People with pets, small children and mixed hard floors and carpets want their floors vacuumed and wet-mopped daily without being at home. We sell online and need a small robot vacuum and mop that finds its own way, passes under low furniture, stays off stairs and does not wet carpets. It travels by parcel and must work when unpacked. Most returns in this class come from tangled hair, dirty strips left along walls and robots stuck on door sills. Owners must be able to clean or change what hair and dirt reach without tools; one screw is acceptable for small brushes.

It must fit our existing dock. The dock gives current-limited 16.8 V on two contacts about 40 mm apart, 67 mm above the floor, with an infrared beacon between them. Water comes from a nozzle on the centreline, 33 mm up. Dust is drawn from below through a port 40 mm wide and 10 mm long, centred 105 mm ahead of the robot's tail.

We plan 200,000 a year at a retail price of 349 euros, so parts and assembly should stay under 110 euros. IEC 60335-2-2, IEC 62133 and UN 38.3 apply.

| Need | Target or limit |
|---|---|
| Diameter, parked, flexible parts aside | 320 mm at most |
| Height | 110 mm at most |
| Mass | 3.5 kg at most |
| Run time in everyday use | 2.1 h |
| Suction pressure at the fan | 9,000 Pa |
| Travel speed | 0.25 m/s at least |
| Door sill | 15 mm |
| Dust / water on board | 120 ml / 55 ml at least |
| Unmopped strip along a wall, one side | 5 mm at most |
| Gap between a wet mop and floor level while crossing carpet | 8 mm at least |
| Foot on the highest point | 200 N, no damage |
| Drop in its carton | 0.8 m, still works |

The designer's answer:

## What the brief asks of the machine

Three loads size the structure and drives.

- **Sill.** I allow 3.1 kg, or 30.4 N. With all of it on two 65 mm tyres, a 15 mm edge has a lever of √(32.5² − 17.5²) = 27.4 mm. Each wheel needs 15.2 N × 0.0274 m = 0.42 N m.
- **Foot.** The highest point lies 56 mm ahead of the axle and the caster touches 101 mm ahead. The caster takes 200 × 56/101 = 111 N.
- **Energy.** 2.1 h at a mean 20 W is 42 Wh: four 18650 cells in series, which also suit the dock's 16.8 V.

## Fitting everything into a small disc

The roller lies between the wheels, the bin over and behind it, the battery ahead and two spinning pads at the rear.

| Choice | Alternative | Why it loses |
|---|---|---|
| One pad swings out on a 36 mm arm | Fixed full-width cloth | Even in a 320 mm disc, the body 80 mm behind the axle is only √(160² − 80²) = 139 mm to the side, 21 mm short of the wall |
| Battery 65 mm ahead of the axle | Battery as far behind it | 0.22 kg moved 130 mm shifts the centre of mass 9 mm back. It is estimated at 3 mm ahead, so the robot would sit on its tail |
| Lidar under a turret | Camera in a flat deck | The turret costs 17 mm of height, which the limit allows; a camera needs light under beds |
| A motor in each mop unit | One motor for both pads | One unit swings, so a shared train would have to pass through its pivot |

The price aim lets only one pad swing. It also makes the two mop units identical rather than mirrored, so one set of tools makes both; the right motor is wired in reverse.

## Getting over sills and staying on the floor

Three spur stages, 12:40, 12:48 and 12:46, give 51:1. The wheel drive is rated at 0.18 N m and peaks at 0.5, against the 0.42 needed. At 90 rpm the robot travels at 0.31 m/s.

Each gear case is also the wheel's swing arm, with about 25 mm of drop. Its spring pulls with about 9 N on a 42 mm lever, so the tyre is pressed down with 9 × 42/52 = 7.3 N. Two wheel springs and two pad springs push up with 2 × 7.3 + 2 × 2.9 = 20.4 N, and the caster carries about 5.5 N. That leaves 4.5 N of the weight to hold the robot on its arm stops, less what the roller module, wheel arms and pads rest on the floor by themselves. They must be weighed, and the wheel springs softened if too little is left.

The caster fork's cheeks are ramped skids. A tail roller 0.5 mm above the floor catches the robot when it rocks back.

## Picking up hair without losing suction

The roller frame pivots 45 mm ahead of the roller and floats 2 mm down and 5 mm up. A thin silicone bellows joins it to the fixed bin well. The flaps form a V that leads hair to the mouth, past comb teeth in the hood. A 385 motor through 6.9:1 turns the roller at 1,200 rpm with 0.05 N m.

The guard opens by two spring tabs and the roller then pulls out.

The drive wheels can't come off for cleaning: a hub needs 15.6 mm to clear its axle's end, and the wheel well leaves 3.2 mm beside it. A felt ring therefore turns with each hub, closes its open back and rubs on the gear case.

## Mopping to the wall and lifting over carpet

A pad pressed with 2.9 N, at a friction coefficient of 0.8 and a mean radius of 36.5 mm, needs 0.085 N m. The 57:1 worm and spur drive is rated at 0.1 and turns at 180 rpm.

Each pad hangs on a shaft that slides inside its spindle gear. One yoke lifts both shafts. The springs then push with 10 N and friction is estimated at 4 N, against 32 N rated at the lead screw. The screw holds without power.

The swing runs through a gear motor, pinion and sector. A spring between sector and gear case lets the pad give way at a chair leg.

## Materials and processes at 200,000 a year

| Pieces | Material | Process and what it asks |
|---|---|---|
| Chassis, bottom cover, top shell, rear panel | PC-ABS V0 | Injection moulding; flame-rated round battery and charging parts; drafted walls |
| Deck, lid, bumper, turret, wheel hubs | PC-ABS | Injection moulding; slides for turret slots and bumper window |
| Gear cases, wheel housings, roller frame, duct, yoke | PBT-GF30 | Injection moulding; stiff bearing seats that hardly swell in damp |
| Gears | Acetal and PA6 | Injection moulding; straight teeth, also on the worm wheels |
| Worms | Brass C360 | Turned from bar; one part serves three motors |
| Axles, mop shafts, caster stem | Steel C10C | Cold heading, little waste |
| Tyres; roller flaps | TPU; TPE | Moulded over hub and core, no glue |
| Bin; tank | PC; PP | Injection moulding; tank lid welded |
| Bellows, flaps, key strip | Silicone | Pressed |
| Gaskets, lip, pads, wheel seals | Foam, EPDM, felt | Die-cut from sheet, cheap tools |

Nylon meshes with acetal in the wheel, roller and swing trains. The mop's spur pair is acetal on acetal and relies on grease.

## What is bought

Lidar, fan, pump, battery, sensors, motors and bearings are bought. Wheels and fan need a controlled speed, so they are brushless with Hall encoders; roller, side brush and mops use cheaper brushed motors. Two sizes of thread-forming screw do most of the fastening.

## Leads and hoses round moving parts

One main board lies across the front. Leads run along both sides of the bin well, with slack at the wheel arms and roller frame. The right mop's pair goes down the swing axis, so swinging only twists it. Hoses are stretched over ridged barbs and stay behind the board.

## Building and opening it

Wheel, roller, side brush and mop modules are built on the bench. All but the roller module drop into the chassis, followed by fan, lift, tank and board. The roller module and battery go in from below, then the top and the bumper close the robot.

Four screws free the bottom cover and the battery. A foam pad, squeezed by 0.4 mm, keeps the pack from rattling in transit. Bin, roller and pads come off by hand; the side brush has one screw.

## Check against the brief

| Target | Verdict |
|---|---|
| Diameter 320 mm | Met: 287 mm nose to tail; the parked pads sweep a 298 mm turning circle |
| Height 110 mm | Met: 99.8 mm |
| Mass 3.5 kg | Met: 3.1 kg |
| Run time 2.1 h | To be tested: met only if the mean draw is 20 W; with all loads at their rated power, 83 W in sum, 42/83 = 0.5 h. A budget of everyday loads must come first; above 20 W, the fan must slow down or the pack grow |
| 9,000 Pa | Met by the fan's rating |
| 0.25 m/s | Met: 0.31 m/s |
| Sill 15 mm | To be tested: torque suffices, grip on the edge is unproven. A smooth tyre would need a friction coefficient of 27.4/17.5 = 1.6, so the 2.2 mm deep treads must hook over the edge; if they slip, they must be deeper |
| Dust 120 ml | Met: about 144 ml |
| Water 55 ml | Met: about 65 ml |
| Wall strip 5 mm | To be tested: the pad ends 0.6 mm short of the robot's side line, right side only, so the wall sensor must keep the robot within 5 − 0.6 = 4.4 mm of the wall |
| Mop gap over carpet 8 mm | To be tested: 9 mm with the robot level, and 9 − 0.5 × 132.5/127 = 8.5 mm when it rocks back onto its tail roller. With that roller 4 mm above the floor, only 4.8 mm would be left. A pad's tilt on its shaft can still use up the rest, so the gap has to be measured and the roller's drag on carpet and sills tested |
| Foot 200 N | To be tested; the turret stands on a sunk ledge. Whether its 2 mm roof sags the 1.5 mm to the lidar's head has to be worked out |
| Carton drop | To be tested, once a carton is designed |
| Dock fit | Met in position: contacts 40.5 mm apart and 67 mm up, water inlet 33 mm up, dust port 105 mm from the tail. Open: the parked pads, 52.5 mm in radius, cover the port's rear corners, √(37.2² + 34²) = 50.4 mm from their centres. I need the shape of the dock's rim from you; the pads may have to shrink. Docking to be tested |
| Stairs | Missed in reverse: no cliff sensor looks behind the robot, so it can back over an edge. Sensors must be added at the tail, and their place round the pads worked out: the sensor used in front would pass under the fan with 42.4 − 32 = 10.4 mm to spare, but the tail roller, the fan's duct and the water inlet crowd the free floor between the pads. Forward to be tested; the front cliff sensors look down 17 mm ahead of the caster's contact |
| Cleaning without tools | Missed at the caster wheel and the tail roller, whose pins are pressed in; met at bin, roller and pads, and with one screw at the side brush. Catches that open by hand must replace the pressed pins. Their shape has to be worked out, since the tail roller's cheeks leave only 2.5 mm of plastic under its pin, too little to spring. To be tested at the drive wheels, whose hubs are pressed on: the felt fills the 1.2 + 2 − 0.8 = 2.4 mm between hub and gear case, and a trial with long hair must show that it keeps hair out and hardly brakes the wheel |
| Standards | To be tested |
| 110 euros | Not costed; served by shared mop units and worms, brushed motors and die-cut seals |

One trade-off I accept, and two points still open:

- The pads leave a 3 mm strip between them, and 39 mm while one is swung out; overlapping passes must cover it.
- A dry pad that drags hard makes its cross pin rub, which stiffens the float. A trial must show that the 2.9 N spring still moves it; if not, the pin must be longer, and the 17 mm journal round it and its bearing wider.
- The swing pinion's teeth come close to the strength of moist nylon when the drive stalls. The motor's current limit must come down, or the pinion be made of brass.

The model that follows doesn't yet have the rear cliff sensors or the catches at the caster wheel and the tail roller. Both hold up its release: the sensors because a falling robot can hurt someone, the catches because your brief requires them.

design.py (build123d, millimetres) builds the pieces and their assembly, and ends with product, the parts list, where each made piece names the folder of its shop programs. Its other words: bodies: what moves as one, the first standing still; joins: how the copies of a body hold; joints: a tree, each at 0 in the pose drawn; stops: copies that meet at the end of a range; couples: gears, screws, belts and cables; followers: pushed along until they touch; rolls: how it runs on the floor; springs: their two ends; cables: drawn only; order: each copy with the way it comes from, and how far; show: about six seconds of the product at work; along: threaded on before the wire is fixed; bends: pressed aside as the other moves; limbs: a latch, tab or flap that bends as part of its piece; yearly: how many are made in a year; spec: the ratings, loads, sizes and flows of such a product; drives: what moves each axis. Part 1 of 5:

FILE: design.py
"""Round robot vacuum and mop. The nose points to -x, the robot's left side is -y, the floor is z = 0."""
import functools
from math import acos, asin, atan2, cos, degrees, dist, pi, radians, sin, sqrt, tan

from build123d import *


ADD, CUT, KEEP = Mode.ADD, Mode.SUBTRACT, Mode.INTERSECT
SIDES = (-1, 1)  # left, right


def polar(r, angle, centre=(0, 0)):
    return centre[0] + r * cos(radians(angle)), centre[1] + r * sin(radians(angle))


def turned(point, angle, centre=(0, 0)):
    """A point of a unit that stands at centre, turned by angle."""
    return polar(point[1], angle + 90, polar(point[0], angle, centre))


def heading(a, b):
    return degrees(atan2(b[1] - a[1], b[0] - a[0]))


def apex(a, to_a, b, to_b, side):
    """The point to_a from a and to_b from b, on the left (1) or right (-1) of the line from a to b."""
    d = dist(a, b)
    return polar(to_a, heading(a, b) + side * degrees(acos((to_a**2 + d * d - to_b**2) / (2 * to_a * d))), a)


def both(*points):
    """Each point on the left and on the right side."""
    return [(x, s * y) for x, y in points for s in SIDES]


# ---------------------------------------------------------------- outside
R, HEIGHT, DECK = 143, 99.8, 83
WALL, PLATE, THIN, DRAFT, TALL_DRAFT, PLAY = 3.0, 2.4, 2.0, 1.0, 0.6, 0.3
SHUT_DRAFT, BLEND, RIB_BLEND = 3, 1.0, 0.8  # the lean of an edge on which the mould shuts, and the radii of inside corners
FLOOR, FLOOR_TOP = 18.5, 22  # the chassis plate
SKIRT = FLOOR_TOP + PLAY  # lower edge of the side walls
DECK_R, CROWN_R, CROWN_DROP = 128.6, 120, 4.4
PLAN = [(0, 0, R), (*polar(R - 5, 85), 5), (*polar(DECK_R + 4, 91), -4), (0, 0, DECK_R), (*polar(DECK_R + 4, -91), -4), (*polar(R - 5, -85), 5)]
LEDGE, LEDGE_R, FRONT_END = 77.4, 134.8, -1.5  # the shelf under the bumper's flange
LID_X, LID_Y, LID_CORNER, LID_BOW, LID_SEAT = (-20, 72), 102, 23, 700, DECK - WALL
LID_REAR = polar(LID_BOW - LID_CORNER, degrees(asin((LID_Y - LID_CORNER) / (LID_BOW - LID_CORNER))), (LID_X[1] - LID_BOW, 0))
LID = [(LID_X[1] - LID_BOW, 0, LID_BOW), (*LID_REAR, LID_CORNER), (LID_X[0] + LID_CORNER, LID_REAR[1] - 1, LID_CORNER), (LID_X[0] + LID_CORNER, 1 - LID_REAR[1], LID_CORNER), (LID_REAR[0], -LID_REAR[1], LID_CORNER)]
LID_ROCK = (LID_X[1] - 20, 1.6)  # start and depth of the relief under the rear edge: pressed there, the lid tips up
CEILING, DECK_SCREWS, DECK_SEAT, SHELL_GATE = LID_SEAT - PLATE, both((-86, 80), (30, 112), (102, 34)), 75, (66, 0)
MAGNETS, MAGNET_D, MAGNET_H, MAGNET_Z, MAGNET_SEAT = both((26, 78)), 6, 3, 77, 6.15
TURRET, TURRET_R, TURRET_GAP, TURRET_FOOT, TURRET_FLANGE = (-56, 0), 28.5, 2, 75, 4.5
TURRET_POSTS, TURRET_POST_HALF, TURRET_SLOT_Z = 120, 6.5, (84, 91.5)
TURRET_EARS = [polar(36.5, a) for a in (32, 148, 212, 328)]
MAIN_SWITCH, SWITCH_Z, SWITCH_EARS, SWITCH_THROW = (0, 66), 72, 9.5, 3  # under the lid
FINGER_X, FINGER_Y, FINGER_Z = (17, 40), 58, 67  # a cup on each side of the bin
KEY_R, KEY_STEP, KEY_STRIP, KEY_D, KEY_PROUD = 106, 7.7, 15.5, 12, 0.6
KEYS = [polar(KEY_R, 180 + k * KEY_STEP) for k in (-1, 0, 1)]
KEY_BOARD_Z, KEY_BOARD, KEY_SCREWS, KEY_HIGH, BOARD_T = 72.5, (-117, -94.5, -34, 34), both((-104, 29.5)), 2.1, 1.6
VENT_X, VENT_Z, VENT_PITCH, VENT_H, VENTS = (49, 61), 38, 3.6, 1.8, 6
BUMPER_R, BUMPER_TOP, BUMPER_IN, BUMPER_END, BUMPER_TRAVEL = 142.8, 81, 131.5, -3.5, 3.5
BAND_H, BAND_PROUD, BAND_END, BAND_CORNER = 6, 0.6, -9, 5
WINDOW, NOSE, NOSE_R, NOSE_TOP = (-30, 30, 42, 66), -144, 118, (67, 78)
BUMPER_BOSSES, BUMPER_BOSS_TOP = [polar(137.5, 180 + a) for a in (-70, -38.5, 38.5, 70)], SKIRT + 7
BUMPER_PEGS, BUMPER_SPRING_Y, BUMPER_SPRING_Z, BUMPER_SEATS = both((-88.5, 96.5)), 23, 30, (-135, -119)
FLAG_Y, FLAG_Z, FLAG_TIP, WALL_EYE = 40, (43, 47), -123, (-30, -14, 47, 54)
STRIP_Z, STRIP_R, STRIP_END, BUMPER_SWAY = (19, 20.8), (134, 137.2), -36, 2.4
REBATE_R, REBATE_ARC, REBATE_STEP = (129.5, 133.3), (59, 78), FLOOR_TOP + 1.2  # the room for it in the chassis, in degrees from the nose
PANEL_Y, PANEL_TOP, CONTACT_Z, INLET_Z = 45.7, 72.5, 67, 33  # rear panel
CONTACT_Y, CONTACT_X, CONTACT_W, CONTACT_T, CONTACT_SCREW = (14, 26.5, 37), (129.9, 140.5), 7, 0.8, 33
GRILLE_Y, GRILLE_Z, GRILLE_ROWS, RECEIVER = ((8, 23), (25, 40)), 44, 5, (133.5, 9.2)

# ---------------------------------------------------------------- fasteners and gears
BIG, SMALL = dict(d=2.9, length=9.5, pilot=2.3, clear=3.3, boss=6.6), dict(d=2.2, length=6.5, pilot=1.75, clear=2.6, coarse=3, boss=5.2)
BACKLASH, SHIFT, GEAR_PIN = 0.25, 0.3, 2  # backlash in modules
PIN_SEAT, PIN_PILOT, PIN_CAP, PIN_FLOOR = GEAR_PIN - 0.02, GEAR_PIN + 0.1, 4.6, 0.8  # a gear pin lies in two blind holes
GATE_SCAR, THRUST_PAD, END_PLAY = 0.5, 0.6, 0.2  # a pad on the cover keeps a gear's gated face clear of it
WORM_M, WORM_D, WORM_Z, WORM_HUB, WORM_PLAY, WORM_SHAFT = 0.6, 6, (2.5, 5.5, 16.5), 4.2, 0.03, 2.02  # the 2 mm shaft over its knurl
WORM_LEAD = pi * WORM_M
FLAT_MOTOR_W, FLAT_MOTOR_H, FLAT_MOTOR_BOSS = 20.4, 15.4, 6.2  # 130 and 180 cans
N20_BACK, N20_HOLES, N20_POSTS, N20_PLATE, N20_PILOT, N20_CLEAR = 32, 4.5, 10.5, 1.2, 4.4, 1.8
BUSH_D, BUSH_OD, BUSH_H = 8, 12, 6
GRIP, LEAD_IN = 0.08, 0.4  # interference and chamfer of a moulded seat for a bearing, bush or seal
PEG_D, PEG_LIP = 3.6, 1.3  # a peg for a spring's hook

# ---------------------------------------------------------------- chassis
FRONT_R, REAR_R, RIM_TOP, RIM_R, RIM_ARC = 135.5, 142, (37, 26, 74.5), (R - 6.8, R - 4.7), 77
TOWERS, TOWER_TOP = both((-74, 96), (20, 130)) + [(80, -101), (118, 50)], 68
RIBS = [  # half width, top, ribs across and ribs along (place, from, to); the tall ones brace the nose and keep the weight ahead of the axle
    (1, 33, [(-44, -75, -45), (58, -124, -41), (104, -80, -36)], [(-84, 39, 58), (-101, 39, 76), (-37, 103, 131.6), (114, 45, 72)]),
    (1.4, 51, [(-96, -92, -33), (-69, -70, -49), (-96, 33, 58)], [(-56, -96, -60), (-64, -96, -44), (-19, -108, -87), (19, -108, -87)]),
    (1.4, 40, [], [(-18, -125, -107), (18, -125, -107)])]
BAY, BAY_TOP, BATTERY_HOLE = (-85, -45, -48, 33), 52, (-77.5, -54.5, -47, -39)  # the main board's battery socket hangs through the hole
BATTERY, BATTERY_AT = (37.4, 69, 37.4), (-65, -2.5)
BELLY, BELLY_SCREWS, BELLY_SEAT = 11, both((-60, 62), (-92, 34)), 15.5
BELLY_PLAN = [(-46.5, 68, 4), (-70, 66, 6), (-104, 35, 6), (-107, 24.5, 3), (-107, 0, -19.5), (-107, -24.5, 3), (-104, -35, 6), (-70, -66, 6), (-46.5, -68, 4)]
BOARD, BOARD_Z, BOARD_CUT = (-114, -52, -72, 72), 57, 14
BOARD_SCREWS = both((-96, 30)) + [(-70, 41.5), (-57, -54)]
PLUGS = {  # on the main board: place, turn, JST series
    "battery": ((-66, -43), 180, "XH"), "fan": ((-102, -59), 0, "XH"), "dock": ((-89, -59), 0, "PH"), "left mop": ((-79, -59), 0, "PH"), "roller": ((-70, -59), 0, "PH"),
    "left sensors": ((-93, -67), 0, "GH"), "left wheel": ((-78, -67), 0, "PH"), "speaker": ((-67, -67), 0, "GH"), "pump": ((-57.5, -67), 0, "GH"),
    "right sensors": ((-93, 67), 0, "GH"), "right wheel": ((-78, 67), 0, "PH"), "side brush": ((-67, 67), 0, "PH"), "right mop": ((-58, 67), 0, "PH"),
    "lidar": ((-87, 59), 0, "GH"), "swing": ((-75, 59), 0, "GH"), "lift": ((-61, 59), 0, "GH"), "laser": ((-109, -37), 90, "GH"), "keys": ((-106.5, 40), 0, "GH"),
    "switch": ((-99, 59), 0, "SH"), "levels": ((-105.5, 50), 0, "GH")}
KEY_PLUG = (-98, 14)
CASTER, CASTER_WELL, CASTER_ROOF, CASTER_TOP, CASTER_TRAIL, CASTER_D, CASTER_W, CASTER_STEM = (-107, 0), 19.5, 27, 41, 6, 22, 14, 4
CASTER_PIN_HOLE, ARM_PIN_HOLE, PIN_WAY, CASTER_FORK = 2.96, 3.96, 2.2, CASTER_ROOF - 2.6
CASTER_GROOVE = CASTER_TOP + 0.2 - CASTER_FORK
TAIL, TAIL_D, TAIL_W, TAIL_RAMP = (127, 6.5), 12, 8, 106  # the tail roller runs 0.5 above the floor, and keeps the lifted pads off it
CLIFFS = [(polar(124, 180 - s * 18.5), -s * 18.5 + 90 * (1 + s)) for s in SIDES] + [((-13, s * 127.3), -90) for s in SIDES]  # place, heading
CLIFF_EAR, CLIFF_SEAT = (0, -13.5), 28
BUMPER_SWITCHES, BUMPER_SWITCH_Z = both((-105.5, FLAG_Y)), 42
LASER_SCREWS, LASER_SEAT = both((-114, 12)), 42
LIDAR_SCREWS, LIDAR_SEAT = both((-27, 33), (27, 33)), 71
CARPET, CARPET_EAR = (-86, -76), (11, 0)
WALL_SENSOR, WALL_SENSOR_Z = (-35, 127), 46
SPEAKER_WAY, SPEAKER_R, SPEAKER_Z = -67, 124, 37

# ---------------------------------------------------------------- wheels, about the axle on the gear case's outer face
TYRE_D, TYRE_W, HUB_D, TREADS, TRACK = 65, 16, 55, 20, 217
AXLE_Z, WHEEL_GAP = TYRE_D / 2, 1.2
CASE_Y, CASE_DEEP, ARM_DROP = TRACK / 2 - TYRE_W / 2 - WHEEL_GAP, 14.3, 28
WHEEL_STAGES = [(0.5, 12, 40), (0.6, 12, 48), (0.7, 12, 46)]  # module, pinion, wheel
ARM_PIVOT, WHEEL_MOTOR, ARM_PEG, ARM_STOP = (-52, -1.5), (-43.5, 17), (-48, 40.5), (-36, 40.5)
WHEEL_SPANS = [m * (a + b) / 2 for m, a, b in WHEEL_STAGES]
SECOND_GEAR = polar(WHEEL_SPANS[2], 165)
FIRST_GEAR = apex(SECOND_GEAR, WHEEL_SPANS[1], WHEEL_MOTOR, WHEEL_SPANS[0], 1)
WHEEL_PINS = [(FIRST_GEAR, PIN_FLOOR), (SECOND_GEAR, 0)]  # place, level of the foot
WHEEL_MOTOR_WAY = heading(WHEEL_MOTOR, FIRST_GEAR) + 90
WHEEL_MOTOR_SCREWS = [polar(s * 8.5, WHEEL_MOTOR_WAY, WHEEL_MOTOR) for s in SIDES]
ARM = [(0, 0, 19.5), (*WHEEL_MOTOR, 14.6), (*ARM_PIVOT, 5)]
ARM_EARS = [((21, 0), (18, 0)), ((-24, -15), (-23, -12)), ((-23, 27), (-24, 24))]  # screw, and its root in the wall
AXLE_D, AXLE_END, AXLE_STEP, AXLE_HEX, AXLE_HEAD, AXLE_BEARINGS = 5, 4.5, -10.4, 8, 3, (-10, -3.5)  # the knurled end is thinner, and passes the bearings
HOUSING, HOUSING_WALL, HOUSING_ROOF, HOUSING_TOP, SPRING_POST = (-59.6, 34.2, 80.3, 119.7), 2.8, 66.6, 68.8, (29, 91.3)
HOUSING_SCREWS = [((-65, 87), (-61.5, 87)), ((-65, 108), (-61.5, 108)), ((39.7, 112), (36.2, 112))]
SPRING_POST_TOP = AXLE_Z + ARM_PEG[1] + 3
HOUSING_DOWELS, DOWEL_D = [((-65, 97.5), (-61.5, 97.5)), ((28, 125.4), (28, 121.8))], 2.6
DROP_SWITCH, DROP_FLAG, DROP_FLAG_T = (-18.5, CASE_Y), (-57.5, -53.8, 44.5), 1.6  # the flag cuts the beam at 25.5 degrees, 22.5 mm of drop, and stops in the middle of it
DROP_GAP, FORK_THROAT, DROP_KEY = 3.4, 9.5, (3, 1.5)  # the switch's slot, its end from the screw, and the length and height of the key that stands in it

# ---------------------------------------------------------------- roller
ROLLER, ROLLER_D, ROLLER_Y, CORE_D, SLEEVE_D, DOG, FLAPS, FLAP_TWIST = (-3, 17), 36, (-57, 69.5), 15, 18, 8.6, 4, -35  # the floor bends the flaps by 1 mm; their ends run ahead of their middle
FRAME_PIVOT, FRAME_LUG_Y, FRAME_LUG_W, FRAME_SINK, FRAME_FLOAT = (-48, 15.8), 48, 6, 2.5, 6.5
HOOD_Y, HOOD_R, CAP_D = (-61.5, 72.8), 19.5, 20
ROLLER_BAY, SHELF = (-42, 22.5, -77, 77.4), 51
MOUTH, MOUTH_TOP = (5, 16.5, -25, 25), 42
LATCH_Y, GUARD_Z, GUARD_HALF, GUARD_MOUTH, LIP = (-28, 38), (3, 8), 21.4, 14, (13.2, 1.5, 5.8)  # the lip: place, thickness, height
HOOK, HOOK_W = (-25, 14), 10  # the edge that the guard swings about, and the width of its two tongues
LATCH_X, LATCH_Z, LATCH_L, LATCH_W, LATCH_BITE = (19.8, 21.7), 9.8, 15, 6, 0.7
LUG_SEAT, GEAR_BOSS_NOTCH, FLAP_REACH = FRAME_PIVOT[1] - 2.5 - 5.5 * tan(radians(FRAME_SINK)), 22.9, (ROLLER_Y[1] - ROLLER_Y[0]) / 2 - 3.7
FOLD, FOLD_CORNER, FOLD_BLEND, FOLD_WALL = (-6, 21.7, -33, 33), 10, 1.5, 0.6  # the bellows' fold lies forward of the mouth, clear of the bin well's wall
FOLD_Z = (MOUTH_TOP - FOLD_WALL, SHELF - 2)
BELLOWS_CUFF, BELLOWS_NECK = (MOUTH_TOP - 3, 1.7), [(SHELF - 1.2, 2), (SHELF + THIN + 0.8, 2), (SHELF + THIN + 2.5, 3.2)]  # height, width beyond the mouth
ROLLER_STAGES = [(0.7, 12, 44), (0.7, 17, 32)]
ROLLER_SPANS = [m * (a + b) / 2 for m, a, b in ROLLER_STAGES]
ROLLER_MOTOR = polar(36, 125)
ROLLER_IDLER = apex((0, 0), ROLLER_SPANS[1], ROLLER_MOTOR, ROLLER_SPANS[0], 1)
ROLLER_MOTOR_WAY = heading(ROLLER_MOTOR, ROLLER_IDLER) + 90
ROLLER_MOTOR_SCREWS = [polar(s * 8, ROLLER_MOTOR_WAY, ROLLER_MOTOR) for s in SIDES]
ROLLER_EARS, ROLLER_CASE_DEEP = [(0, 27.5), (-32, 8)], 11
ROLLER_CASE = [(0, 0, 14.5), (*ROLLER_EARS[0], 3.2), (*ROLLER_MOTOR, 15), (*ROLLER_EARS[1], 3.2), (*ROLLER_IDLER, 18.8)]

# ---------------------------------------------------------------- side brush, about its axis
BRUSH, BRUSH_SPLIT, BRUSH_TEETH, BRUSH_MESH, BRUSH_MOTOR_L, BRUSH_HEX = (-85, 78), 33.2, 40, 13.5, 25, 6.5
BRUSH_WORM = -(WORM_M * BRUSH_TEETH + WORM_D) / 2
BRUSH_BACK = BRUSH_MESH + BRUSH_MOTOR_L + THIN + PLAY
BRUSH_CASE = [(0, 0, 15.3), (-1.5, BRUSH_WORM, 7), (13.5, BRUSH_WORM - 9.7, 3), (BRUSH_BACK - 3, BRUSH_WORM - 9.7, 3), (BRUSH_BACK - 3, BRUSH_WORM + 9.7, 3), (22, BRUSH_WORM + 17.7, -5)]
BRUSH_EARS, BRUSH_EAR_T, BOARD_REST = [((-19, -3), (-14, -2)), ((30, -31.5), (30, -27))], 1.8, (19, -13)
TUFTS, TUFT_D, TUFT_TIP, TUFT_DEEP, TUFT_ROOT, TUFT_SLOPE, BRUSH_REACH = (100, 220, 340), 2.4, 1.8, 4, (15, 8), 11, 67  # the tips pass the robot's side by 2

# ---------------------------------------------------------------- mops, each unit about its spindle
PAD_D, PAD_T, PLATE_D, PLATE_T, STEM_D, STEM_TOP, PLATE_SLOTS, PLATE_RING = 105, 5, 90, 2.2, 16, 29, 6, (30, 38)
SWING, SWING_ARM, SWING_ANGLE, LIFT = (49, 72), 36, 30, (-1, 9)  # swung out, the pad reaches the robot's side line
MOP_HOME = polar(SWING_ARM, -SWING_ANGLE, SWING)
MOPS = [((MOP_HOME[0], -MOP_HOME[1]), 113), (polar(SWING_ARM, SWING_ANGLE, SWING), SWING_ANGLE)]  # spindle, heading of its gear case
MOP_SPLIT, MOP_WORM_TEETH, MOP_STAGE, MOP_MESH, MOP_MOTOR_L, MOP_MOTOR_WAY = 46, 20, (0.7, 14, 40), 9, 32, 67
MOP_HALF = FLAT_MOTOR_H / 2 + THIN
MOP_IDLER = polar(MOP_STAGE[0] * (MOP_STAGE[1] + MOP_STAGE[2]) / 2, 187.5)
MOP_WORM = polar((WORM_M * MOP_WORM_TEETH + WORM_D) / 2, MOP_MOTOR_WAY + 90, MOP_IDLER)
MOP_BACK = MOP_MESH + MOP_MOTOR_L + THIN + PLAY
MOP_PIVOT = (-SWING_ARM, 0)
MOP_CASE = [(0, 0, 17.5), *[(*turned(p, MOP_MOTOR_WAY, MOP_WORM), 3) for p in ((MOP_BACK - 3, -9.7), (MOP_BACK - 3, 9.7))], (*MOP_PIVOT, 7.5)]
MOP_EARS, MOP_PILLAR = [(polar(20.5, 300), polar(17, 300)), ((-30, -12.5), (-29, -9))], (-1, 23)
MOP_SCREWS = [at for at, _ in MOP_EARS] + [MOP_PILLAR]
MOP_LUG, MOP_PEG, SECTOR_PEG, SWING_SPRING_Z, POST_END = polar(32, 38, MOP_PIVOT), polar(27, 19, MOP_PIVOT), polar(27, 77), 30.5, 23.8
MOP_SHAFT, MOP_HEX, MOP_HEAD, MOP_PIN_Z, MOP_PIN_L, PIN_WAY_Z, SLEEVE_Z, SPRING_SEAT = 5, 8, 6, 50, 14, 56.5, (38, 60), 47
MOP_BEARINGS, MOP_WEB, TOP_BEARING = (41.5, 54), 49.1, (26, 17)  # levels of the 6800, the 6803 and the gear's underside, and the 6803's sizes
YOKE_Z, YOKE_T, ROD_TOP = 62, 2.5, 77
GUIDE, GUIDE_D, GUIDE_BORE, GUIDE_L, GUIDE_TOWER = (79, 24), 4, 4.1, 55, 33.5  # the rod beside the lead screw, in a bush 30 long
STEADY, STEADY_D, STEADY_L, STEADY_TOWER = (66, -29.5), 3, 36, 50  # the rod in a slot, which only keeps the yoke from turning
LIFT_MOTOR, LIFT_PLATE_Z, LIFT_PITCH, LIFT_GROOVE = (68, 24), 55, 0.7, YOKE_Z + YOKE_T + 1
SWING_STAGE, SWING_MESH, SWING_PLATE_Z, SECTOR_Z = (0.6, 14, 46), 215, 31, (22.2, 26)
SECTOR_LIP, SECTOR_PEG_TOP = heading(MOP_PEG, (SECTOR_PEG[0] - SWING_ARM, SECTOR_PEG[1])), SWING_SPRING_Z + 3
SWING_MOTOR = polar(SWING_STAGE[0] * (SWING_STAGE[1] + SWING_STAGE[2]) / 2, SWING_MESH, SWING)

# ---------------------------------------------------------------- air and water
WELL, WELL_TOP, WELL_STEP = (-7, 58.2, -44, 44), CEILING - PLAY, 24.8
BIN_WALL, BIN_TOP, BIN_SHELF, FILTER_X, EMPTY_PORT = 1.4, LID_SEAT - PLAY - THIN, SHELF + THIN + 2, (47.8, 53.3), (33, 43, -20, 20)
BIN_RIM, BIN_SEAL, BIN_CATCH = BIN_TOP - 1, 1.5, (26.5, 36.5, BIN_TOP - 9.5)  # the foam seal is squeezed by a third; the catches are off centre, so the cover latches one way only
BIN_SENSOR, BIN_SENSOR_Z, INLET_STUDS = (61.5, 50.4), 28, both((-2.2, 17))
DUCT_Y, DUCT_X, DUCT_TOP, OUTLET = (-24, 8), 58.4, 41, (-20.5, 4.5, 26, 37.5)
DUCT_SCREWS = [((80, 12), (80, 8.5)), ((96, -27), (96, -23.5))]
FAN, FAN_R, FAN_Z, FAN_H, FAN_INLET, NOZZLE = (104, -4), 29, 42.4, 18, 22, (7, 25, 131)
FAN_EARS, FAN_SEAT = [polar(34.5, a) for a in (100, 228, 310)], 43.5
GROMMET = (1.1, 2.5, 3.6)  # levels of its groove and top
TANK, TANK_Z, TANK_WALL, TANK_ARCH = (-41.5, -10.5, -15, 75), (24, 61.5), 1.5, 23.5  # over the roller's hood, ahead of the axle
TANK_SCREWS, TANK_PROBE = [((-46.5, -5), (-41, -5)), ((-46.5, 28), (-41, 28)), ((-4.5, 50), (-11, 50))], (-34.5, 62)
PROBE_D, PROBE_SEAT = 5, 5.5
TANK_PORTS, PORT_Z = [(x, -9.5) for x in (-15.4, -21.2, -27)], 66.8  # from the dock, overflow, to the pump
PUMP, PUMP_WAY, PUMP_SEAT, NOZZLES = (33, -66.5), 135, 31, [(46, -59), (112, 72), (46, -51)]  # left pad, right pad, overflow onto the left pad
HOSE, BARB, BARB_RIDGE, BARB_L, BARB_BORE = 3.5, 3.2, 0.2, 6, 1.6  # silicone hose 2.5 x 3.5


# ---------------------------------------------------------------- sketches and features


def belt(circles, grow=0.0):
    """The outline that runs anticlockwise round circles (x, y, r); a negative r is a hollow corner."""
    circles = [(x, y, r + grow) for x, y, r in circles]
    pairs = list(zip(circles, circles[1:] + circles[:1]))
    ways = [heading(a, b) + degrees(asin(max(-1, min(1, round((a[2] - b[2]) / dist(a[:2], b[:2]), 12))))) for a, b in pairs]
    edges = []
    for k, (a, b) in enumerate(pairs):
        sweep = (ways[k] - ways[k - 1]) % 360 - 360 * (a[2] < 0)
        arc = [polar(a[2], ways[k - 1] - 90 + sweep * t, a) for t in (0, 0.5, 1)]
        edges.append(Edge.make_three_point_arc(*arc))
        if dist(arc[2], end := polar(b[2], ways[k] - 90, b)) > 1e-4:
            edges.append(Edge.make_line(arc[2], end))
    return Face(Wire(edges))


def rounded(corners, r, grow=0.0):
    """An anticlockwise polygon with all its corners rounded."""
    circles = []
    for a, b, c in zip(corners[-1:] + corners, corners, corners[1:] + corners[:1]):
        turn = (heading(b, c) - heading(a, b) + 180) % 360 - 180
        signed = r if turn > 0 else -r
        circles.append((*polar(signed / cos(radians(turn / 2)), heading(a, b) + 90 + turn / 2, b), signed))
    return belt(circles, grow)


def polygon(*corners):
    return Face(Wire.make_polygon([Vector(*c) for c in corners]))


def rect(x0, x1, y0, y1, r=0.0, grow=0.0):
    (x0, x1), (y0, y1) = sorted((x0, x1)), sorted((y0, y1))
    if r:
        return rounded([(x0, y0), (x1, y0), (x1, y1), (x0, y1)], r, grow)
    return polygon((x0 - grow, y0 - grow), (x1 + grow, y0 - grow), (x1 + grow, y1 + grow), (x0 - grow, y1 + grow))


def disc(d, at=(0, 0)):
    return Face(Wire.make_circle(d / 2, Plane((*at, 0))))


def slot(a, b, w):
    return belt([(*a, w / 2), (*b, w / 2)])


def hexagon(flats):
    return polygon(*[polar(flats / sqrt(3), 60 * k) for k in range(6)])


def dee(d, over):
    """A shaft's section with a flat toward +y."""
    y = over - d / 2
    x = sqrt(d * d / 4 - y * y)
    return Face(Wire([Edge.make_three_point_arc((-x, y), (0, -d / 2), (x, y)), Edge.make_line((x, y), (-x, y))]))


def arc_slot(r, a0, a1, w, centre=(0, 0)):
    """A slot w wide along an arc from a0 to a1."""
    return belt([(*centre, r + w / 2), (*polar(r, a1, centre), w / 2), (*centre, w / 2 - r), (*polar(r, a0, centre), w / 2)])


def sector(r0, r1, a0, a1):
    arcs = [[polar(r, a) for a in (a0, (a0 + a1) / 2, a1)] for r in (r0, r1)]
    return Face(Wire([Edge.make_three_point_arc(*arcs[1]), Edge.make_line(arcs[1][2], arcs[0][2]), Edge.make_three_point_arc(*arcs[0][::-1]), Edge.make_line(arcs[0][0], arcs[1][0])]))


def teeth(module, count, shift=0.0):
    """Involute teeth of 20 degrees with backlash, the first one on +x."""
    pitch = module * count / 2
    base, tip, root = pitch * cos(radians(20)), pitch + module * (1 + shift), pitch - module * (1.25 - shift)
    involute = lambda r: tan(acos(min(base / r, 1))) - acos(min(base / r, 1))
    half = lambda r: degrees((module * (pi / 2 + 2 * shift * tan(radians(20))) - BACKLASH * module / 2) / (2 * pitch) + involute(pitch) - involute(r))
    edges, step = [], 360 / count
    for k in range(count):
        up, down = ([polar(r, k * step + s * half(r)) for r in (root, (root + tip) / 2, tip)] for s in (-1, 1))
        edges += [Edge.make_three_point_arc(*up), Edge.make_line(up[2], down[2]), Edge.make_three_point_arc(*down[::-1]), Edge.make_line(down[0], polar(root, (k + 1) * step - half(root)))]
    return Face(Wire(edges))


def lean(height, draft=DRAFT):
    return abs(height) * tan(radians(draft))


def edges_at(shape, level):
    return [e for e in shape.edges() if all(abs(e.position_at(t).Z - level) < 1e-4 for t in (0, 0.4, 1))]


def roots(shape, level, way=1):
    """The edges along which walls, ribs and posts rise (1) or hang (-1) from the face at a level."""
    return [e for f in shape.faces() if way * (f.center().Z - level) > 0.1 for e in edges_at(f, level)]


def crotches(part):
    """The upright edges in which ribs meet each other or a wall."""
    upright = [e for e in part.edges() if abs(e.tangent_at(0.5).Z) > 0.99 and e.length > 3]
    return [e for e in upright if sum(part.solid().is_inside(e.center() + polar(0.2, a)) for a in range(45, 360, 90)) == 3]


def prism(face, start, end, draft=DRAFT, on=Plane.XY, blend=0.0):
    """A sketch extruded from one level to another; it narrows by the draft on the way, and blend rounds its far edges."""
    way = 1 if end > start else -1
    solid = Solid.extrude(Pos(0, 0, start) * face, (0, 0, end - start))
    if draft:
        walls = [f for f in solid.faces() if abs(f.normal_at().Z) < 0.5]
        solid = solid.draft(walls, Plane((0, 0, start), z_dir=(0, 0, way)), draft)
    if blend:
        solid = solid.fillet(blend, edges_at(solid, end))
    return on.location * solid


def pad(sketches, start, end, draft=DRAFT, mode=ADD, on=Plane.XY, blend=0.0):
    sketches = sketches if isinstance(sketches, list) else [sketches]
    return add([prism(f, start, end, draft, on, blend) for s in sketches for f in s.faces()], mode=mode)


def pocket(sketches, start, end, draft=DRAFT, on=Plane.XY, blend=0.0):
    return pad(sketches, start, end, draft, CUT, on, blend)


def bosses(places, d, start, end, draft=DRAFT, mode=ADD, on=Plane.XY):
    """Round posts of diameter d at their foot."""
    plane = lambda at: Plane(on.from_local_coords((*at, start)), x_dir=on.x_dir, z_dir=on.z_dir * (1 if end > start else -1))
    high = abs(end - start)
    posts = [Solid.make_cone(d / 2, d / 2 - lean(high, draft), high, plane(at)) if draft else Solid.make_cylinder(d / 2, high, plane(at)) for at in places]
    return add(posts, mode=mode)


def holes(places, d, start, end, draft=0.0, on=Plane.XY):
    return bosses(places, d, start, end, draft, CUT, on)


def spin(*profile, mode=ADD, at=(0, 0)):
    """Revolves a profile of (radius, height) corners about an upright axis."""
    face = profile[0] if len(profile) == 1 else polygon(*profile)
    return revolve(Pos(*at) * (Plane.XZ.location * face), Axis((*at, 0), (0, 0, 1)), mode=mode)


def seat(places, d, mouth, floor, lead=LEAD_IN):
    """A bore for a press fit, with a chamfer at its mouth."""
    holes(places, d, mouth, floor)
    holes(places, d + 2 * lead * tan(radians(30)), mouth, mouth + (lead if floor > mouth else -lead), 30)


def barb(on):
    """A hose barb along the plane's normal: a shank, a ridge and a cone."""
    r, ridge = BARB / 2, 0.6 * BARB_L
    profile = polygon((0, 0), (r + 0.05, 0), (r, ridge - 0.4), (r + BARB_RIDGE, ridge), (r - 0.25, BARB_L), (0, BARB_L))
    add(on.location * Solid.revolve(Plane.XZ.location * profile, 360, Axis.Z))


def peg_window(at, way, back, tip):
    """The steel that forms the underside of a peg's lip; it comes through the plate from its back."""
    face = Pos(*at) * Rot(Z=way) * rect(PEG_D / 2 - 0.3, PEG_D / 2 + PEG_LIP + 0.1, -1.3, 1.3)
    return prism(face, tip - (1.5 if tip > back else -1.5), back, -SHUT_DRAFT)


def spring_peg(at, way, back, root, tip):
    """A peg with a lip toward way, which keeps a spring's hook on."""
    bosses([at], PEG_D, root, tip, TALL_DRAFT)
    pad(Pos(*at) * Rot(Z=way) * rect(0, PEG_D / 2 + PEG_LIP, -1.2, 1.2), tip - (1.5 if tip > root else -1.5), tip, 0)
    add(peg_window(at, way, back, tip), mode=CUT)


O = [(0, 0)]
SIDE_ON = Plane.XZ  # sketch (x, z); its levels are -y
END_ON = Plane.YZ  # sketch (y, z); its levels are x


# ---------------------------------------------------------------- covers


def crown(drop):
    """Half section of the deck: flat in the middle, falling toward the rear rim."""
    top, rim = DECK - drop, (R + 1, DECK - drop - CROWN_DROP)
    return Face(Wire([*Wire.make_polygon([rim, (R + 1, 0), (0, 0), (0, top), (CROWN_R, top)], close=False).edges(), Edge.make_tangent_arc((CROWN_R, top), (1, 0), rim)]))


def key_strip(grow=0.0):
    return arc_slot(KEY_R, 180 - KEY_STEP, 180 + KEY_STEP, KEY_STRIP + 2 * grow)


def vent_slots():
    return [rect(*VENT_X, z, z + VENT_H, 0.8) for z in [VENT_Z + k * VENT_PITCH for k in range(VENTS)]]


def panel_notch():
    return prism(rect(R - 20, R + 9, -PANEL_Y, PANEL_Y), SKIRT, PANEL_TOP, SHUT_DRAFT)


def open_front():
    return prism(rect(-2 * R, FRONT_END, -2 * R, 2 * R), SKIRT, LEDGE - THIN, SHUT_DRAFT)


def about(centre, points):
    return [(centre[0] + x, centre[1] + y) for x, y in points]


def finger_room():
    return prism(rect(*FINGER_X, -FINGER_Y, FINGER_Y, 5), LID_SEAT, FINGER_Z, SHUT_DRAFT)


def turret_flange(grow=0.0):
    return [disc(2 * (TURRET_R + TURRET_FLANGE + grow))] + [slot(e, (e[0] * 0.85, e[1] * 0.85), 7 + 2 * grow) for e in TURRET_EARS]


def scar_room(at, way):
    """Clears the scar of an edge gate on the neighbouring piece."""
    return slot(polar(2.5, way, at), polar(-2.5, way, at), 2 * GATE_SCAR + PLAY)


def make_deck():
    with BuildPart() as deck:
        pad(belt(PLAN), SKIRT, DECK + 1)
        spin(crown(0), mode=KEEP)
        walls = [f for f in deck.faces() if abs(f.normal_at().Z) < 0.1]
        fillet([e for f in walls for e in f.edges() if e.bounding_box().min.Z > DECK - 2 * CROWN_DROP], 1)
        spin(crown(WALL), mode=CUT)
        pocket([belt(LID, PLAY), key_strip(PLAY), disc(2 * (TURRET_R + TURRET_GAP), TURRET)], DECK, LID_SEAT - 0.5, TALL_DRAFT)
        pocket(scar_room((LID_X[0], 0), 90), DECK, LID_SEAT - 0.5, TALL_DRAFT)  # a pocket in the seam for the lid's gate scar
        bosses(DECK_SCREWS, SMALL["boss"], LID_SEAT + 0.2, DECK_SEAT)
        holes(DECK_SCREWS, SMALL["pilot"], DECK_SEAT, LID_SEAT + 0.5)
    return deck.part


def make_top_shell():
    """The rear wall, and the plate that the deck and the lid lie on."""
    with BuildPart() as shell:
        pad(belt(PLAN), SKIRT, DECK)
        spin(crown(WALL), mode=KEEP)
        with BuildPart(mode=CUT) as room:
            pad(belt(PLAN, -WALL), SKIRT, DECK)
            spin(crown(WALL + PLATE), mode=KEEP)
            fillet([e for f in room.faces() if abs(f.normal_at().Z) < 0.1 for e in f.edges() if e.bounding_box().min.Z > SKIRT + 1], 1.2)
        # open behind the bumper, with a ledge for its flange
        add(open_front(), mode=CUT)
        pad(sector(DECK_R - 2, LEDGE_R, 93, 267), LEDGE - THIN, LEDGE, 0)
        fillet([e for e in edges_at(shell, LEDGE) if e.length > R and DECK_R - 1.5 < e.radius < DECK_R], RIB_BLEND)
        add(panel_notch(), mode=CUT)
        pocket(vent_slots(), R - 7, R - 22, DRAFT, SIDE_ON)
        # magnet wells, the cups for the deck's bosses, and the openings for bin, keys and main switch
        bosses(MAGNETS, 14, CEILING, MAGNET_Z - THIN)
        bosses(MAGNETS, 10, MAGNET_Z - THIN, MAGNET_Z - MAGNET_H - 1.5, 0)
        holes(MAGNETS, 10, LID_SEAT, MAGNET_Z - 0.2, DRAFT)
        holes(MAGNETS, MAGNET_SEAT, MAGNET_Z, MAGNET_Z - MAGNET_H - 0.2)
        bosses(DECK_SCREWS, 9.6, CEILING + 0.2, DECK_SEAT - THIN)
        holes(DECK_SCREWS, SMALL["boss"] + 0.9, LID_SEAT, DECK_SEAT, DRAFT)
        holes(DECK_SCREWS, SMALL["coarse"], DECK_SEAT, DECK_SEAT - THIN)
        pocket([rect(*WELL, 4, PLAY), key_strip(1.8 + PLAY), Pos(*MAIN_SWITCH) * rect(-5.5, 5.5, -4, 4, 2)], LID_SEAT, CEILING, 0)
        pad([rect(FINGER_X[0] - THIN, FINGER_X[1] + THIN, s * (WELL[3] + 1.1), s * (FINGER_Y + THIN)) for s in SIDES], CEILING, FINGER_Z - THIN, SHUT_DRAFT)
        add(finger_room(), mode=CUT)
        # the turret stands on a sunk ledge, which takes a foot's load
        pad([Pos(*TURRET) * face for face in turret_flange(PLAY + THIN)], CEILING, TURRET_FOOT - THIN)
        pocket([Pos(*TURRET) * face for face in turret_flange(PLAY)] + [scar_room((TURRET[0], TURRET_R + TURRET_FLANGE), 0)], LID_SEAT, TURRET_FOOT)
        holes([TURRET], 2 * (TURRET_R - THIN), TURRET_FOOT, TURRET_FOOT - THIN)
        bosses(about(TURRET, TURRET_EARS), SMALL["boss"], TURRET_FOOT - THIN, TURRET_FOOT - 5)
        holes(about(TURRET, TURRET_EARS), SMALL["pilot"], TURRET_FOOT, TURRET_FOOT - 5)
        # bosses
        for places, screw, end in ((TOWERS, BIG, TOWER_TOP), (about(TURRET, LIDAR_SCREWS), SMALL, LIDAR_SEAT), (KEY_SCREWS, SMALL, KEY_BOARD_Z + BOARD_T)):
            bosses(places, screw["boss"], CEILING + 0.2, end)
            holes(places, screw["pilot"], end, CEILING - 1 if screw is BIG else LID_SEAT)
        bosses(along(MAIN_SWITCH, 0, SWITCH_EARS), SMALL["boss"], CEILING + 0.2, SWITCH_Z)
        holes(along(MAIN_SWITCH, 0, SWITCH_EARS), SMALL["pilot"], SWITCH_Z, CEILING + 0.7)
        pad(sector(R - 7.7, R - 5.5, -8, 8), CEILING - 1, PANEL_TOP - 1)  # backs the rear panel
        holes([SHELL_GATE], 6, LID_SEAT, LID_SEAT - GATE_SCAR)  # sinks the gate's scar
        # sockets for the lift's guide rods; they stop the yoke at the top
        for rod, d in ((GUIDE, GUIDE_D), (STEADY, STEADY_D)):
            bosses([rod], d + 3.6, CEILING, YOKE_Z + YOKE_T + LIFT[1])
            seat([rod], d + PLAY, YOKE_Z + YOKE_T + LIFT[1], CEILING, 0.8)
    return shell.part


def lid_relief():
    (start, deep), end = LID_ROCK, LID_X[1] + 0.5
    return prism(polygon((start, LID_SEAT), (end, LID_SEAT), (end, LID_SEAT + deep)), -LID_Y - 1, LID_Y + 1, 0, SIDE_ON)


def make_lid():
    with BuildPart() as lid:
        pad(belt(LID), LID_SEAT, DECK, 0)
        add(lid_relief(), mode=CUT)
        fillet(lid.edges().group_by(Axis.Z)[-1], 0.6)
        bosses(MAGNETS, 9.2, LID_SEAT, MAGNET_Z)
        holes(MAGNETS, MAGNET_SEAT, MAGNET_Z, MAGNET_Z + MAGNET_H)
    return lid.part


def turret_slots():
    """The three slots between the posts: to the front, the left and the right."""
    (x, _), (_, y), (_, rear) = (polar(TURRET_R, a) for a in (TURRET_POSTS - TURRET_POST_HALF, TURRET_POSTS + TURRET_POST_HALF, TURRET_POST_HALF))
    out = TURRET_R + 3
    return [prism(rect(-y, y, *TURRET_SLOT_Z, 2), -out, x, DRAFT, END_ON)] + [prism(rect(x, out + 2, *TURRET_SLOT_Z, 2), -s * out, -s * rear, DRAFT, SIDE_ON) for s in SIDES]


def make_turret():
    flange = TURRET_FOOT + THIN
    with BuildPart() as turret:
        bosses(O, 2 * TURRET_R + 0.6, flange, HEIGHT)
        fillet(turret.edges().group_by(Axis.Z)[-1], 1.8)
        pad(turret_flange(), TURRET_FOOT, flange, 0)
        fillet(roots(turret, flange), BLEND)
        holes(O, 2 * (TURRET_R - THIN) + 0.6, TURRET_FOOT, HEIGHT - THIN, DRAFT)
        fillet(roots(turret, HEIGHT - THIN, -1), BLEND)
        holes(TURRET_EARS, SMALL["clear"], TURRET_FOOT, flange)
        add(turret_slots(), mode=CUT)
    return turret.part


def make_key_strip():
    under = DECK - WALL
    with BuildPart() as strip:
        pad(key_strip(), under, DECK, 0)
        fillet(strip.edges().group_by(Axis.Z)[-1], 0.4)
        pad(key_strip(1.8), under, KEY_BOARD_Z + BOARD_T)
        pocket(key_strip(0), KEY_BOARD_Z + BOARD_T, under - 1.5)
        pocket(key_strip(-1.3), under - 1.5, DECK - 1.6)
        for key in KEYS:
            spin(Face(Wire([Edge.make_tangent_arc((KEY_D / 2 - 2, DECK + KEY_PROUD), (1, 0), (KEY_D / 2, DECK)),
                            *Wire.make_polygon([(KEY_D / 2, DECK), (0, DECK), (0, DECK + KEY_PROUD), (KEY_D / 2 - 2, DECK + KEY_PROUD)], close=False).edges()])), at=key)
        bosses(KEYS, 3.6, DECK - 1.6, KEY_BOARD_Z + BOARD_T + KEY_HIGH + 0.1)
    return strip.part


def bumper_face(z, inset=0.0):
    return BUMPER_R - lean(z - SKIRT) - inset


def bumper_body(inset=0.0, top=BUMPER_TOP):
    return Solid.make_cone(bumper_face(SKIRT, inset), bumper_face(top, inset), top - SKIRT, Plane((0, 0, SKIRT)))


def nose_body():
    """The swelling round the window."""
    (knee, top), r = NOSE_TOP, NOSE_R - lean(NOSE_TOP[0] - SKIRT, TALL_DRAFT)
    blend = Edge.make_tangent_arc((r, knee), (r - NOSE_R, knee - SKIRT), (r - 2.5, top))
    section = Face(Wire([blend, *Wire.make_polygon([(r - 2.5, top), (0, top), (0, SKIRT), (NOSE_R, SKIRT), (r, knee)], close=False).edges()]))
    return Pos(NOSE + NOSE_R, 0) * Solid.revolve(Plane.XZ.location * section, 360, Axis.Z)


def make_bumper():
    under, top = BUMPER_TOP - WALL, BUMPER_TOP
    with BuildPart() as bumper:
        with BuildSketch(Plane.XZ) as section:
            add(polygon((bumper_face(SKIRT, WALL), SKIRT), (BUMPER_R, SKIRT), (bumper_face(top), top), (BUMPER_IN, top), (BUMPER_IN, under), (bumper_face(under, WALL), under - PLAY)))
            fillet(section.vertices().group_by(Axis.Y)[-1].sort_by(Axis.X)[-1], 2.4)
            fillet(section.vertices().sort_by_distance((bumper_face(under, WALL), under - PLAY))[0], RIB_BLEND)
        revolve(axis=Axis.Z)
        with BuildPart():
            add(nose_body())
            add(bumper_body(1.2), mode=CUT)
        pocket(rect(BUMPER_END, 2 * R, -2 * R, 2 * R), top + 1, SKIRT, TALL_DRAFT)
        # raised band along the foot
        with BuildPart():
            spin((BUMPER_R - 1, SKIRT), (BUMPER_R + BAND_PROUD, SKIRT), (BUMPER_R + BAND_PROUD - 0.1, SKIRT + BAND_H - 0.8), (BUMPER_R - 1, SKIRT + BAND_H + 0.6))
            pad(rect(-2 * R, BAND_END, 0, SKIRT + BAND_H + 0.3, BAND_CORNER), -2 * R, 2 * R, 0, KEEP, SIDE_ON)
        pocket(rect(*WINDOW, 6), NOSE - 1, -R + 12, DRAFT, END_ON)
        pocket(rect(*WALL_EYE, 2), -R - 3, -R + 12, DRAFT, SIDE_ON)
        # screw bosses, spring seats and switch flags
        with BuildPart():
            pad([slot(b, (b[0] * 1.03, b[1] * 1.03), SMALL["boss"]) for b in BUMPER_BOSSES], BUMPER_BOSS_TOP, SKIRT)
            for s in SIDES:
                bosses([(s * BUMPER_SPRING_Y, BUMPER_SPRING_Z)], 7, -R, BUMPER_SEATS[0], on=END_ON)
                bosses([(s * BUMPER_SPRING_Y, BUMPER_SPRING_Z)], 3.6, BUMPER_SEATS[0], BUMPER_SEATS[0] + 4, 3, on=END_ON)
                pad(rect(s * FLAG_Y - 1, s * FLAG_Y + 1, *FLAG_Z), -R + 4, FLAG_TIP, on=END_ON)
            add(bumper_body(1), mode=KEEP)
        holes(BUMPER_BOSSES, SMALL["pilot"], SKIRT, SKIRT + 5.5)
    return bumper.part


def make_window():
    with BuildPart() as window:
        pad(rect(*WINDOW, 6, -0.2), -R + 12, NOSE - 1, on=END_ON)
        add(nose_body(), mode=KEEP)
        with BuildPart():
            pad(rect(*WINDOW, 6, 2), -R - 1, -R + 14, 0, on=END_ON)
            add(bumper_body(WALL), mode=KEEP)
        add(bumper_body(WALL + 1.2), mode=CUT)
        with BuildPart(mode=CUT):
            pad(rect(*WINDOW, 6, -2), -R + 14, NOSE - 1, on=END_ON)
            add(bumper_body(0.6), mode=KEEP)
    return window.part


def sway(at, r, way):
    """Where a circle goes as the bumper gives way (1), or a fixed one as the bumper sees it (-1)."""
    return [(at[0] + way * x, at[1] + way * y, r) for x, y in ((0, 0), (BUMPER_SWAY, -BUMPER_SWAY), (BUMPER_TRAVEL, 0), (BUMPER_SWAY, BUMPER_SWAY))]


def flanks(r0, r1, a0, a1):
    """An arc on each side of the nose."""
    return [sector(r0, r1, *sorted((180 + s * a0, 180 + s * a1))) for s in SIDES]


def make_bumper_strip():
    """Closes the bumper in a rebate of the chassis. Its two V slots centre the bumper, turn a knock from the side into travel, and end it."""
    (low, top), rim = STRIP_Z, BUMPER_R - 1.4
    with BuildPart() as strip:
        spin((STRIP_R[0], low), (rim - 1.2, low), (rim, top), (rim - 0.1, SKIRT), (rim - 1.7, SKIRT), (rim - 1.8, top + 0.4), (rim - 2.2, top), (STRIP_R[0], top))
        pocket(flanks(STRIP_R[0] - 1, STRIP_R[1], REBATE_ARC[0] - 2.5, 90), low, top, 0)
        pocket(rect(STRIP_END, 2 * R, -2 * R, 2 * R), SKIRT, low)
        pad([belt(sway(at, 4.7, -1)) for at in BUMPER_PEGS], low, top, 0)
        pocket([belt(sway(at, 2.5, -1)) for at in BUMPER_PEGS], low, top, 0)
        bosses(BUMPER_BOSSES, 7.4, low, SKIRT)
        holes(BUMPER_BOSSES, 5.2, low, top, DRAFT)
        holes(BUMPER_BOSSES, SMALL["coarse"], top, SKIRT)
    return strip.part

def shell_body(inset=0.0):
    return Solid.make_cone(R - inset, R - inset - lean(DECK - SKIRT + PLAY), DECK - SKIRT + PLAY, Plane((0, 0, FLOOR_TOP)))


def panel_outline(grow):
    y, top, low = PANEL_Y + grow, PANEL_TOP + grow, FLOOR_TOP - min(grow + 0.2, 0)
    head = y - lean(top - low, SHUT_DRAFT)
    return polygon((-y, low), (y, low), (head, top), (-head, top))


def make_rear_panel():
    """Carries the dock's contacts, water inlet and receiver, and the exhaust grille."""
    with BuildPart() as panel:
        pad(panel_outline(-0.2), R - 13, R + 1, TALL_DRAFT, on=END_ON)
        add(shell_body(), mode=KEEP)
        with BuildPart():  # the tongue behind the shell's wall
            pad(panel_outline(1.8), R - 13, R + 1, TALL_DRAFT, on=END_ON)
            add(shell_body(WALL + 0.1), mode=KEEP)
        add(shell_body(WALL + 1.3), mode=CUT)
        with BuildPart(mode=CUT):
            pad(panel_outline(-2), R - 13, R + 1, on=END_ON)
            add(shell_body(WALL - 0.2), mode=KEEP)
        screws = [(s * CONTACT_SCREW, CONTACT_Z) for s in SIDES]
        with BuildPart():
            bosses(screws, SMALL["boss"], R, CONTACT_X[0] + CONTACT_T, on=END_ON)
            bosses([(RECEIVER[1], CONTACT_Z)], SMALL["boss"], R, RECEIVER[0], on=END_ON)
            add(shell_body(1), mode=KEEP)
        holes(screws, SMALL["pilot"], CONTACT_X[0], CONTACT_X[0] + SMALL["length"] + 0.7, TALL_DRAFT, END_ON)
        holes([(RECEIVER[1], CONTACT_Z)], SMALL["pilot"], RECEIVER[0], RECEIVER[0] + 6, TALL_DRAFT, END_ON)
        windows = [rect(s * a, s * b, z, z + THIN, 0.9) for s in SIDES for a, b in GRILLE_Y for z in [GRILLE_Z + k * VENT_PITCH for k in range(GRILLE_ROWS)]]
        windows += [rect(s * (CONTACT_Y[0] - PLAY), s * (CONTACT_Y[1] + 0.8), CONTACT_Z - 3.9, CONTACT_Z + 3.9, 0.8) for s in SIDES] + [rect(-5, 5, CONTACT_Z - 3.9, CONTACT_Z + 3.9, 1)]
        pocket(windows, R + 1, R - 12, DRAFT, END_ON)
        holes([(0, INLET_Z)], 7, R + 1, R - 9, on=END_ON)
    return panel.part


def make_contact():
    """A Z of strip, about the middle of its width."""
    (y0, y1, y2), (x0, x1), t = CONTACT_Y, CONTACT_X, CONTACT_T
    with BuildPart() as contact:
        with BuildSketch() as section:
            add(polygon((x0, y2), (x0, y1 - t), (x1 - t, y1 - t), (x1 - t, y0), (x1, y0), (x1, y1), (x0 + t, y1), (x0 + t, y2)))
            for corners, r in (([(x0, y1 - t), (x1, y1)], 2 * t), ([(x0 + t, y1), (x1 - t, y1 - t)], t)):
                fillet([v for v in section.vertices() if any(dist((v.X, v.Y), c) < 0.01 for c in corners)], r)
        extrude(amount=CONTACT_W / 2, both=True)
        holes([(CONTACT_SCREW, 0)], SMALL["clear"], x0, x0 + t, on=END_ON)
    return contact.part


def make_mop_plate():
    top, (r0, r1), socket = PAD_T + PLATE_T, PLATE_RING, STEM_TOP - MOP_HEAD
    with BuildPart() as plate:
        spin((0, PAD_T), (PLATE_D / 2, PAD_T), (PLATE_D / 2, top - 1), (PLATE_D / 2 - 2.5, top - 0.6), (PLATE_D / 2 - 3, top), (0, top))
        bosses(O, STEM_D, top, STEM_TOP, TALL_DRAFT)
        fillet([e for e in plate.edges().filter_by(GeomType.CIRCLE) if e.radius < STEM_D], 0.8)
        step = 360 / PLATE_SLOTS
        with BuildSketch() as slots:
            add([sector(r0, r1, k * step + a, k * step + b) for k in range(PLATE_SLOTS) for a, b in ((-5, 5), (10, step - 10))])
            fillet(slots.vertices(), 1)
        pocket(slots.sketch, PAD_T, top, 0)
        # hexagon socket, magnet seat and coring
        pocket(hexagon(MOP_HEX + 0.35), STEM_TOP, socket, TALL_DRAFT)
        holes(O, STEM_D - 4, STEM_TOP, STEM_TOP - 1.2, 60)
        holes(O, MAGNET_SEAT, socket, socket - MAGNET_H)
        holes(O, STEM_D - 4.6, PAD_T, socket - MAGNET_H - 1.2, TALL_DRAFT)
    return plate.part


def make_mop_pad():
    with BuildPart() as mop:
        pad(disc(PAD_D), 0, PAD_T, 0)
        holes(O, 24, 0, PAD_T)
    return mop.part


def along(centre, way, reach):
    return [polar(s * reach, way, centre) for s in SIDES]


def towers(places, top, screw, web=0.0):
    """Hollow posts, cored from below, with a pilot hole in the top; a web makes it blind."""
    deep = screw["length"] - 1.5
    foot = screw["boss"] + 2 * lean(top - FLOOR_TOP)
    bosses(places, foot, FLOOR_TOP, top)
    if top - FLOOR > deep + 5:
        holes(places, foot - 3, FLOOR, top - deep - web, DRAFT)
    holes(places, screw["pilot"], top, max(top - deep, FLOOR) if top - FLOOR > deep + 5 else FLOOR)


def caster_well(grow):
    x, r = BAY[0] - THIN, CASTER_WELL
    return belt([(*CASTER, r), (x - 3, 3 - r, 3), (x - 3, r - 3, 3)], grow)


def stepped_box(outline, top, shelf, floor, step, blend, step_blend):
    """The shape of the bin and its well: a drafted box, cut away ahead of the step and under the shelf, with all its lower edges rounded."""
    with BuildPart(mode=Mode.PRIVATE) as box:
        pad(outline, top, floor, TALL_DRAFT)
        pocket(rect(-R, step, -R, R), floor, shelf, TALL_DRAFT, blend=step_blend)
        sides = [f for f in box.faces() if abs(f.normal_at().Y) > 0.99]
        fillet(edges_at(box, floor) + [e for f in sides for e in f.edges() if e.center().Z < shelf + 0.1 and e.center().X < step + 0.1], blend)
    return box.part


def under_shelf():
    """The room over the roller's bay. The well's side walls lean into it, and brace the shelf."""
    x0, x1 = ROLLER_BAY[:2]
    between_walls = prism(rect(WELL[0], x1, WELL[2] + BLEND, WELL[3] - BLEND), FLOOR_TOP, SHELF, TALL_DRAFT, blend=BLEND)
    return prism(rect(x0, x1, WELL[2] - 13, WELL[3] + 13), FLOOR_TOP, SHELF, SHUT_DRAFT, blend=BLEND) + between_walls


def swing_slot():
    return arc_slot(SWING_ARM, -SWING_ANGLE, SWING_ANGLE, STEM_D + 0.6, SWING)


def left_mop(point):
    return turned(point, MOPS[0][1], MOPS[0][0])
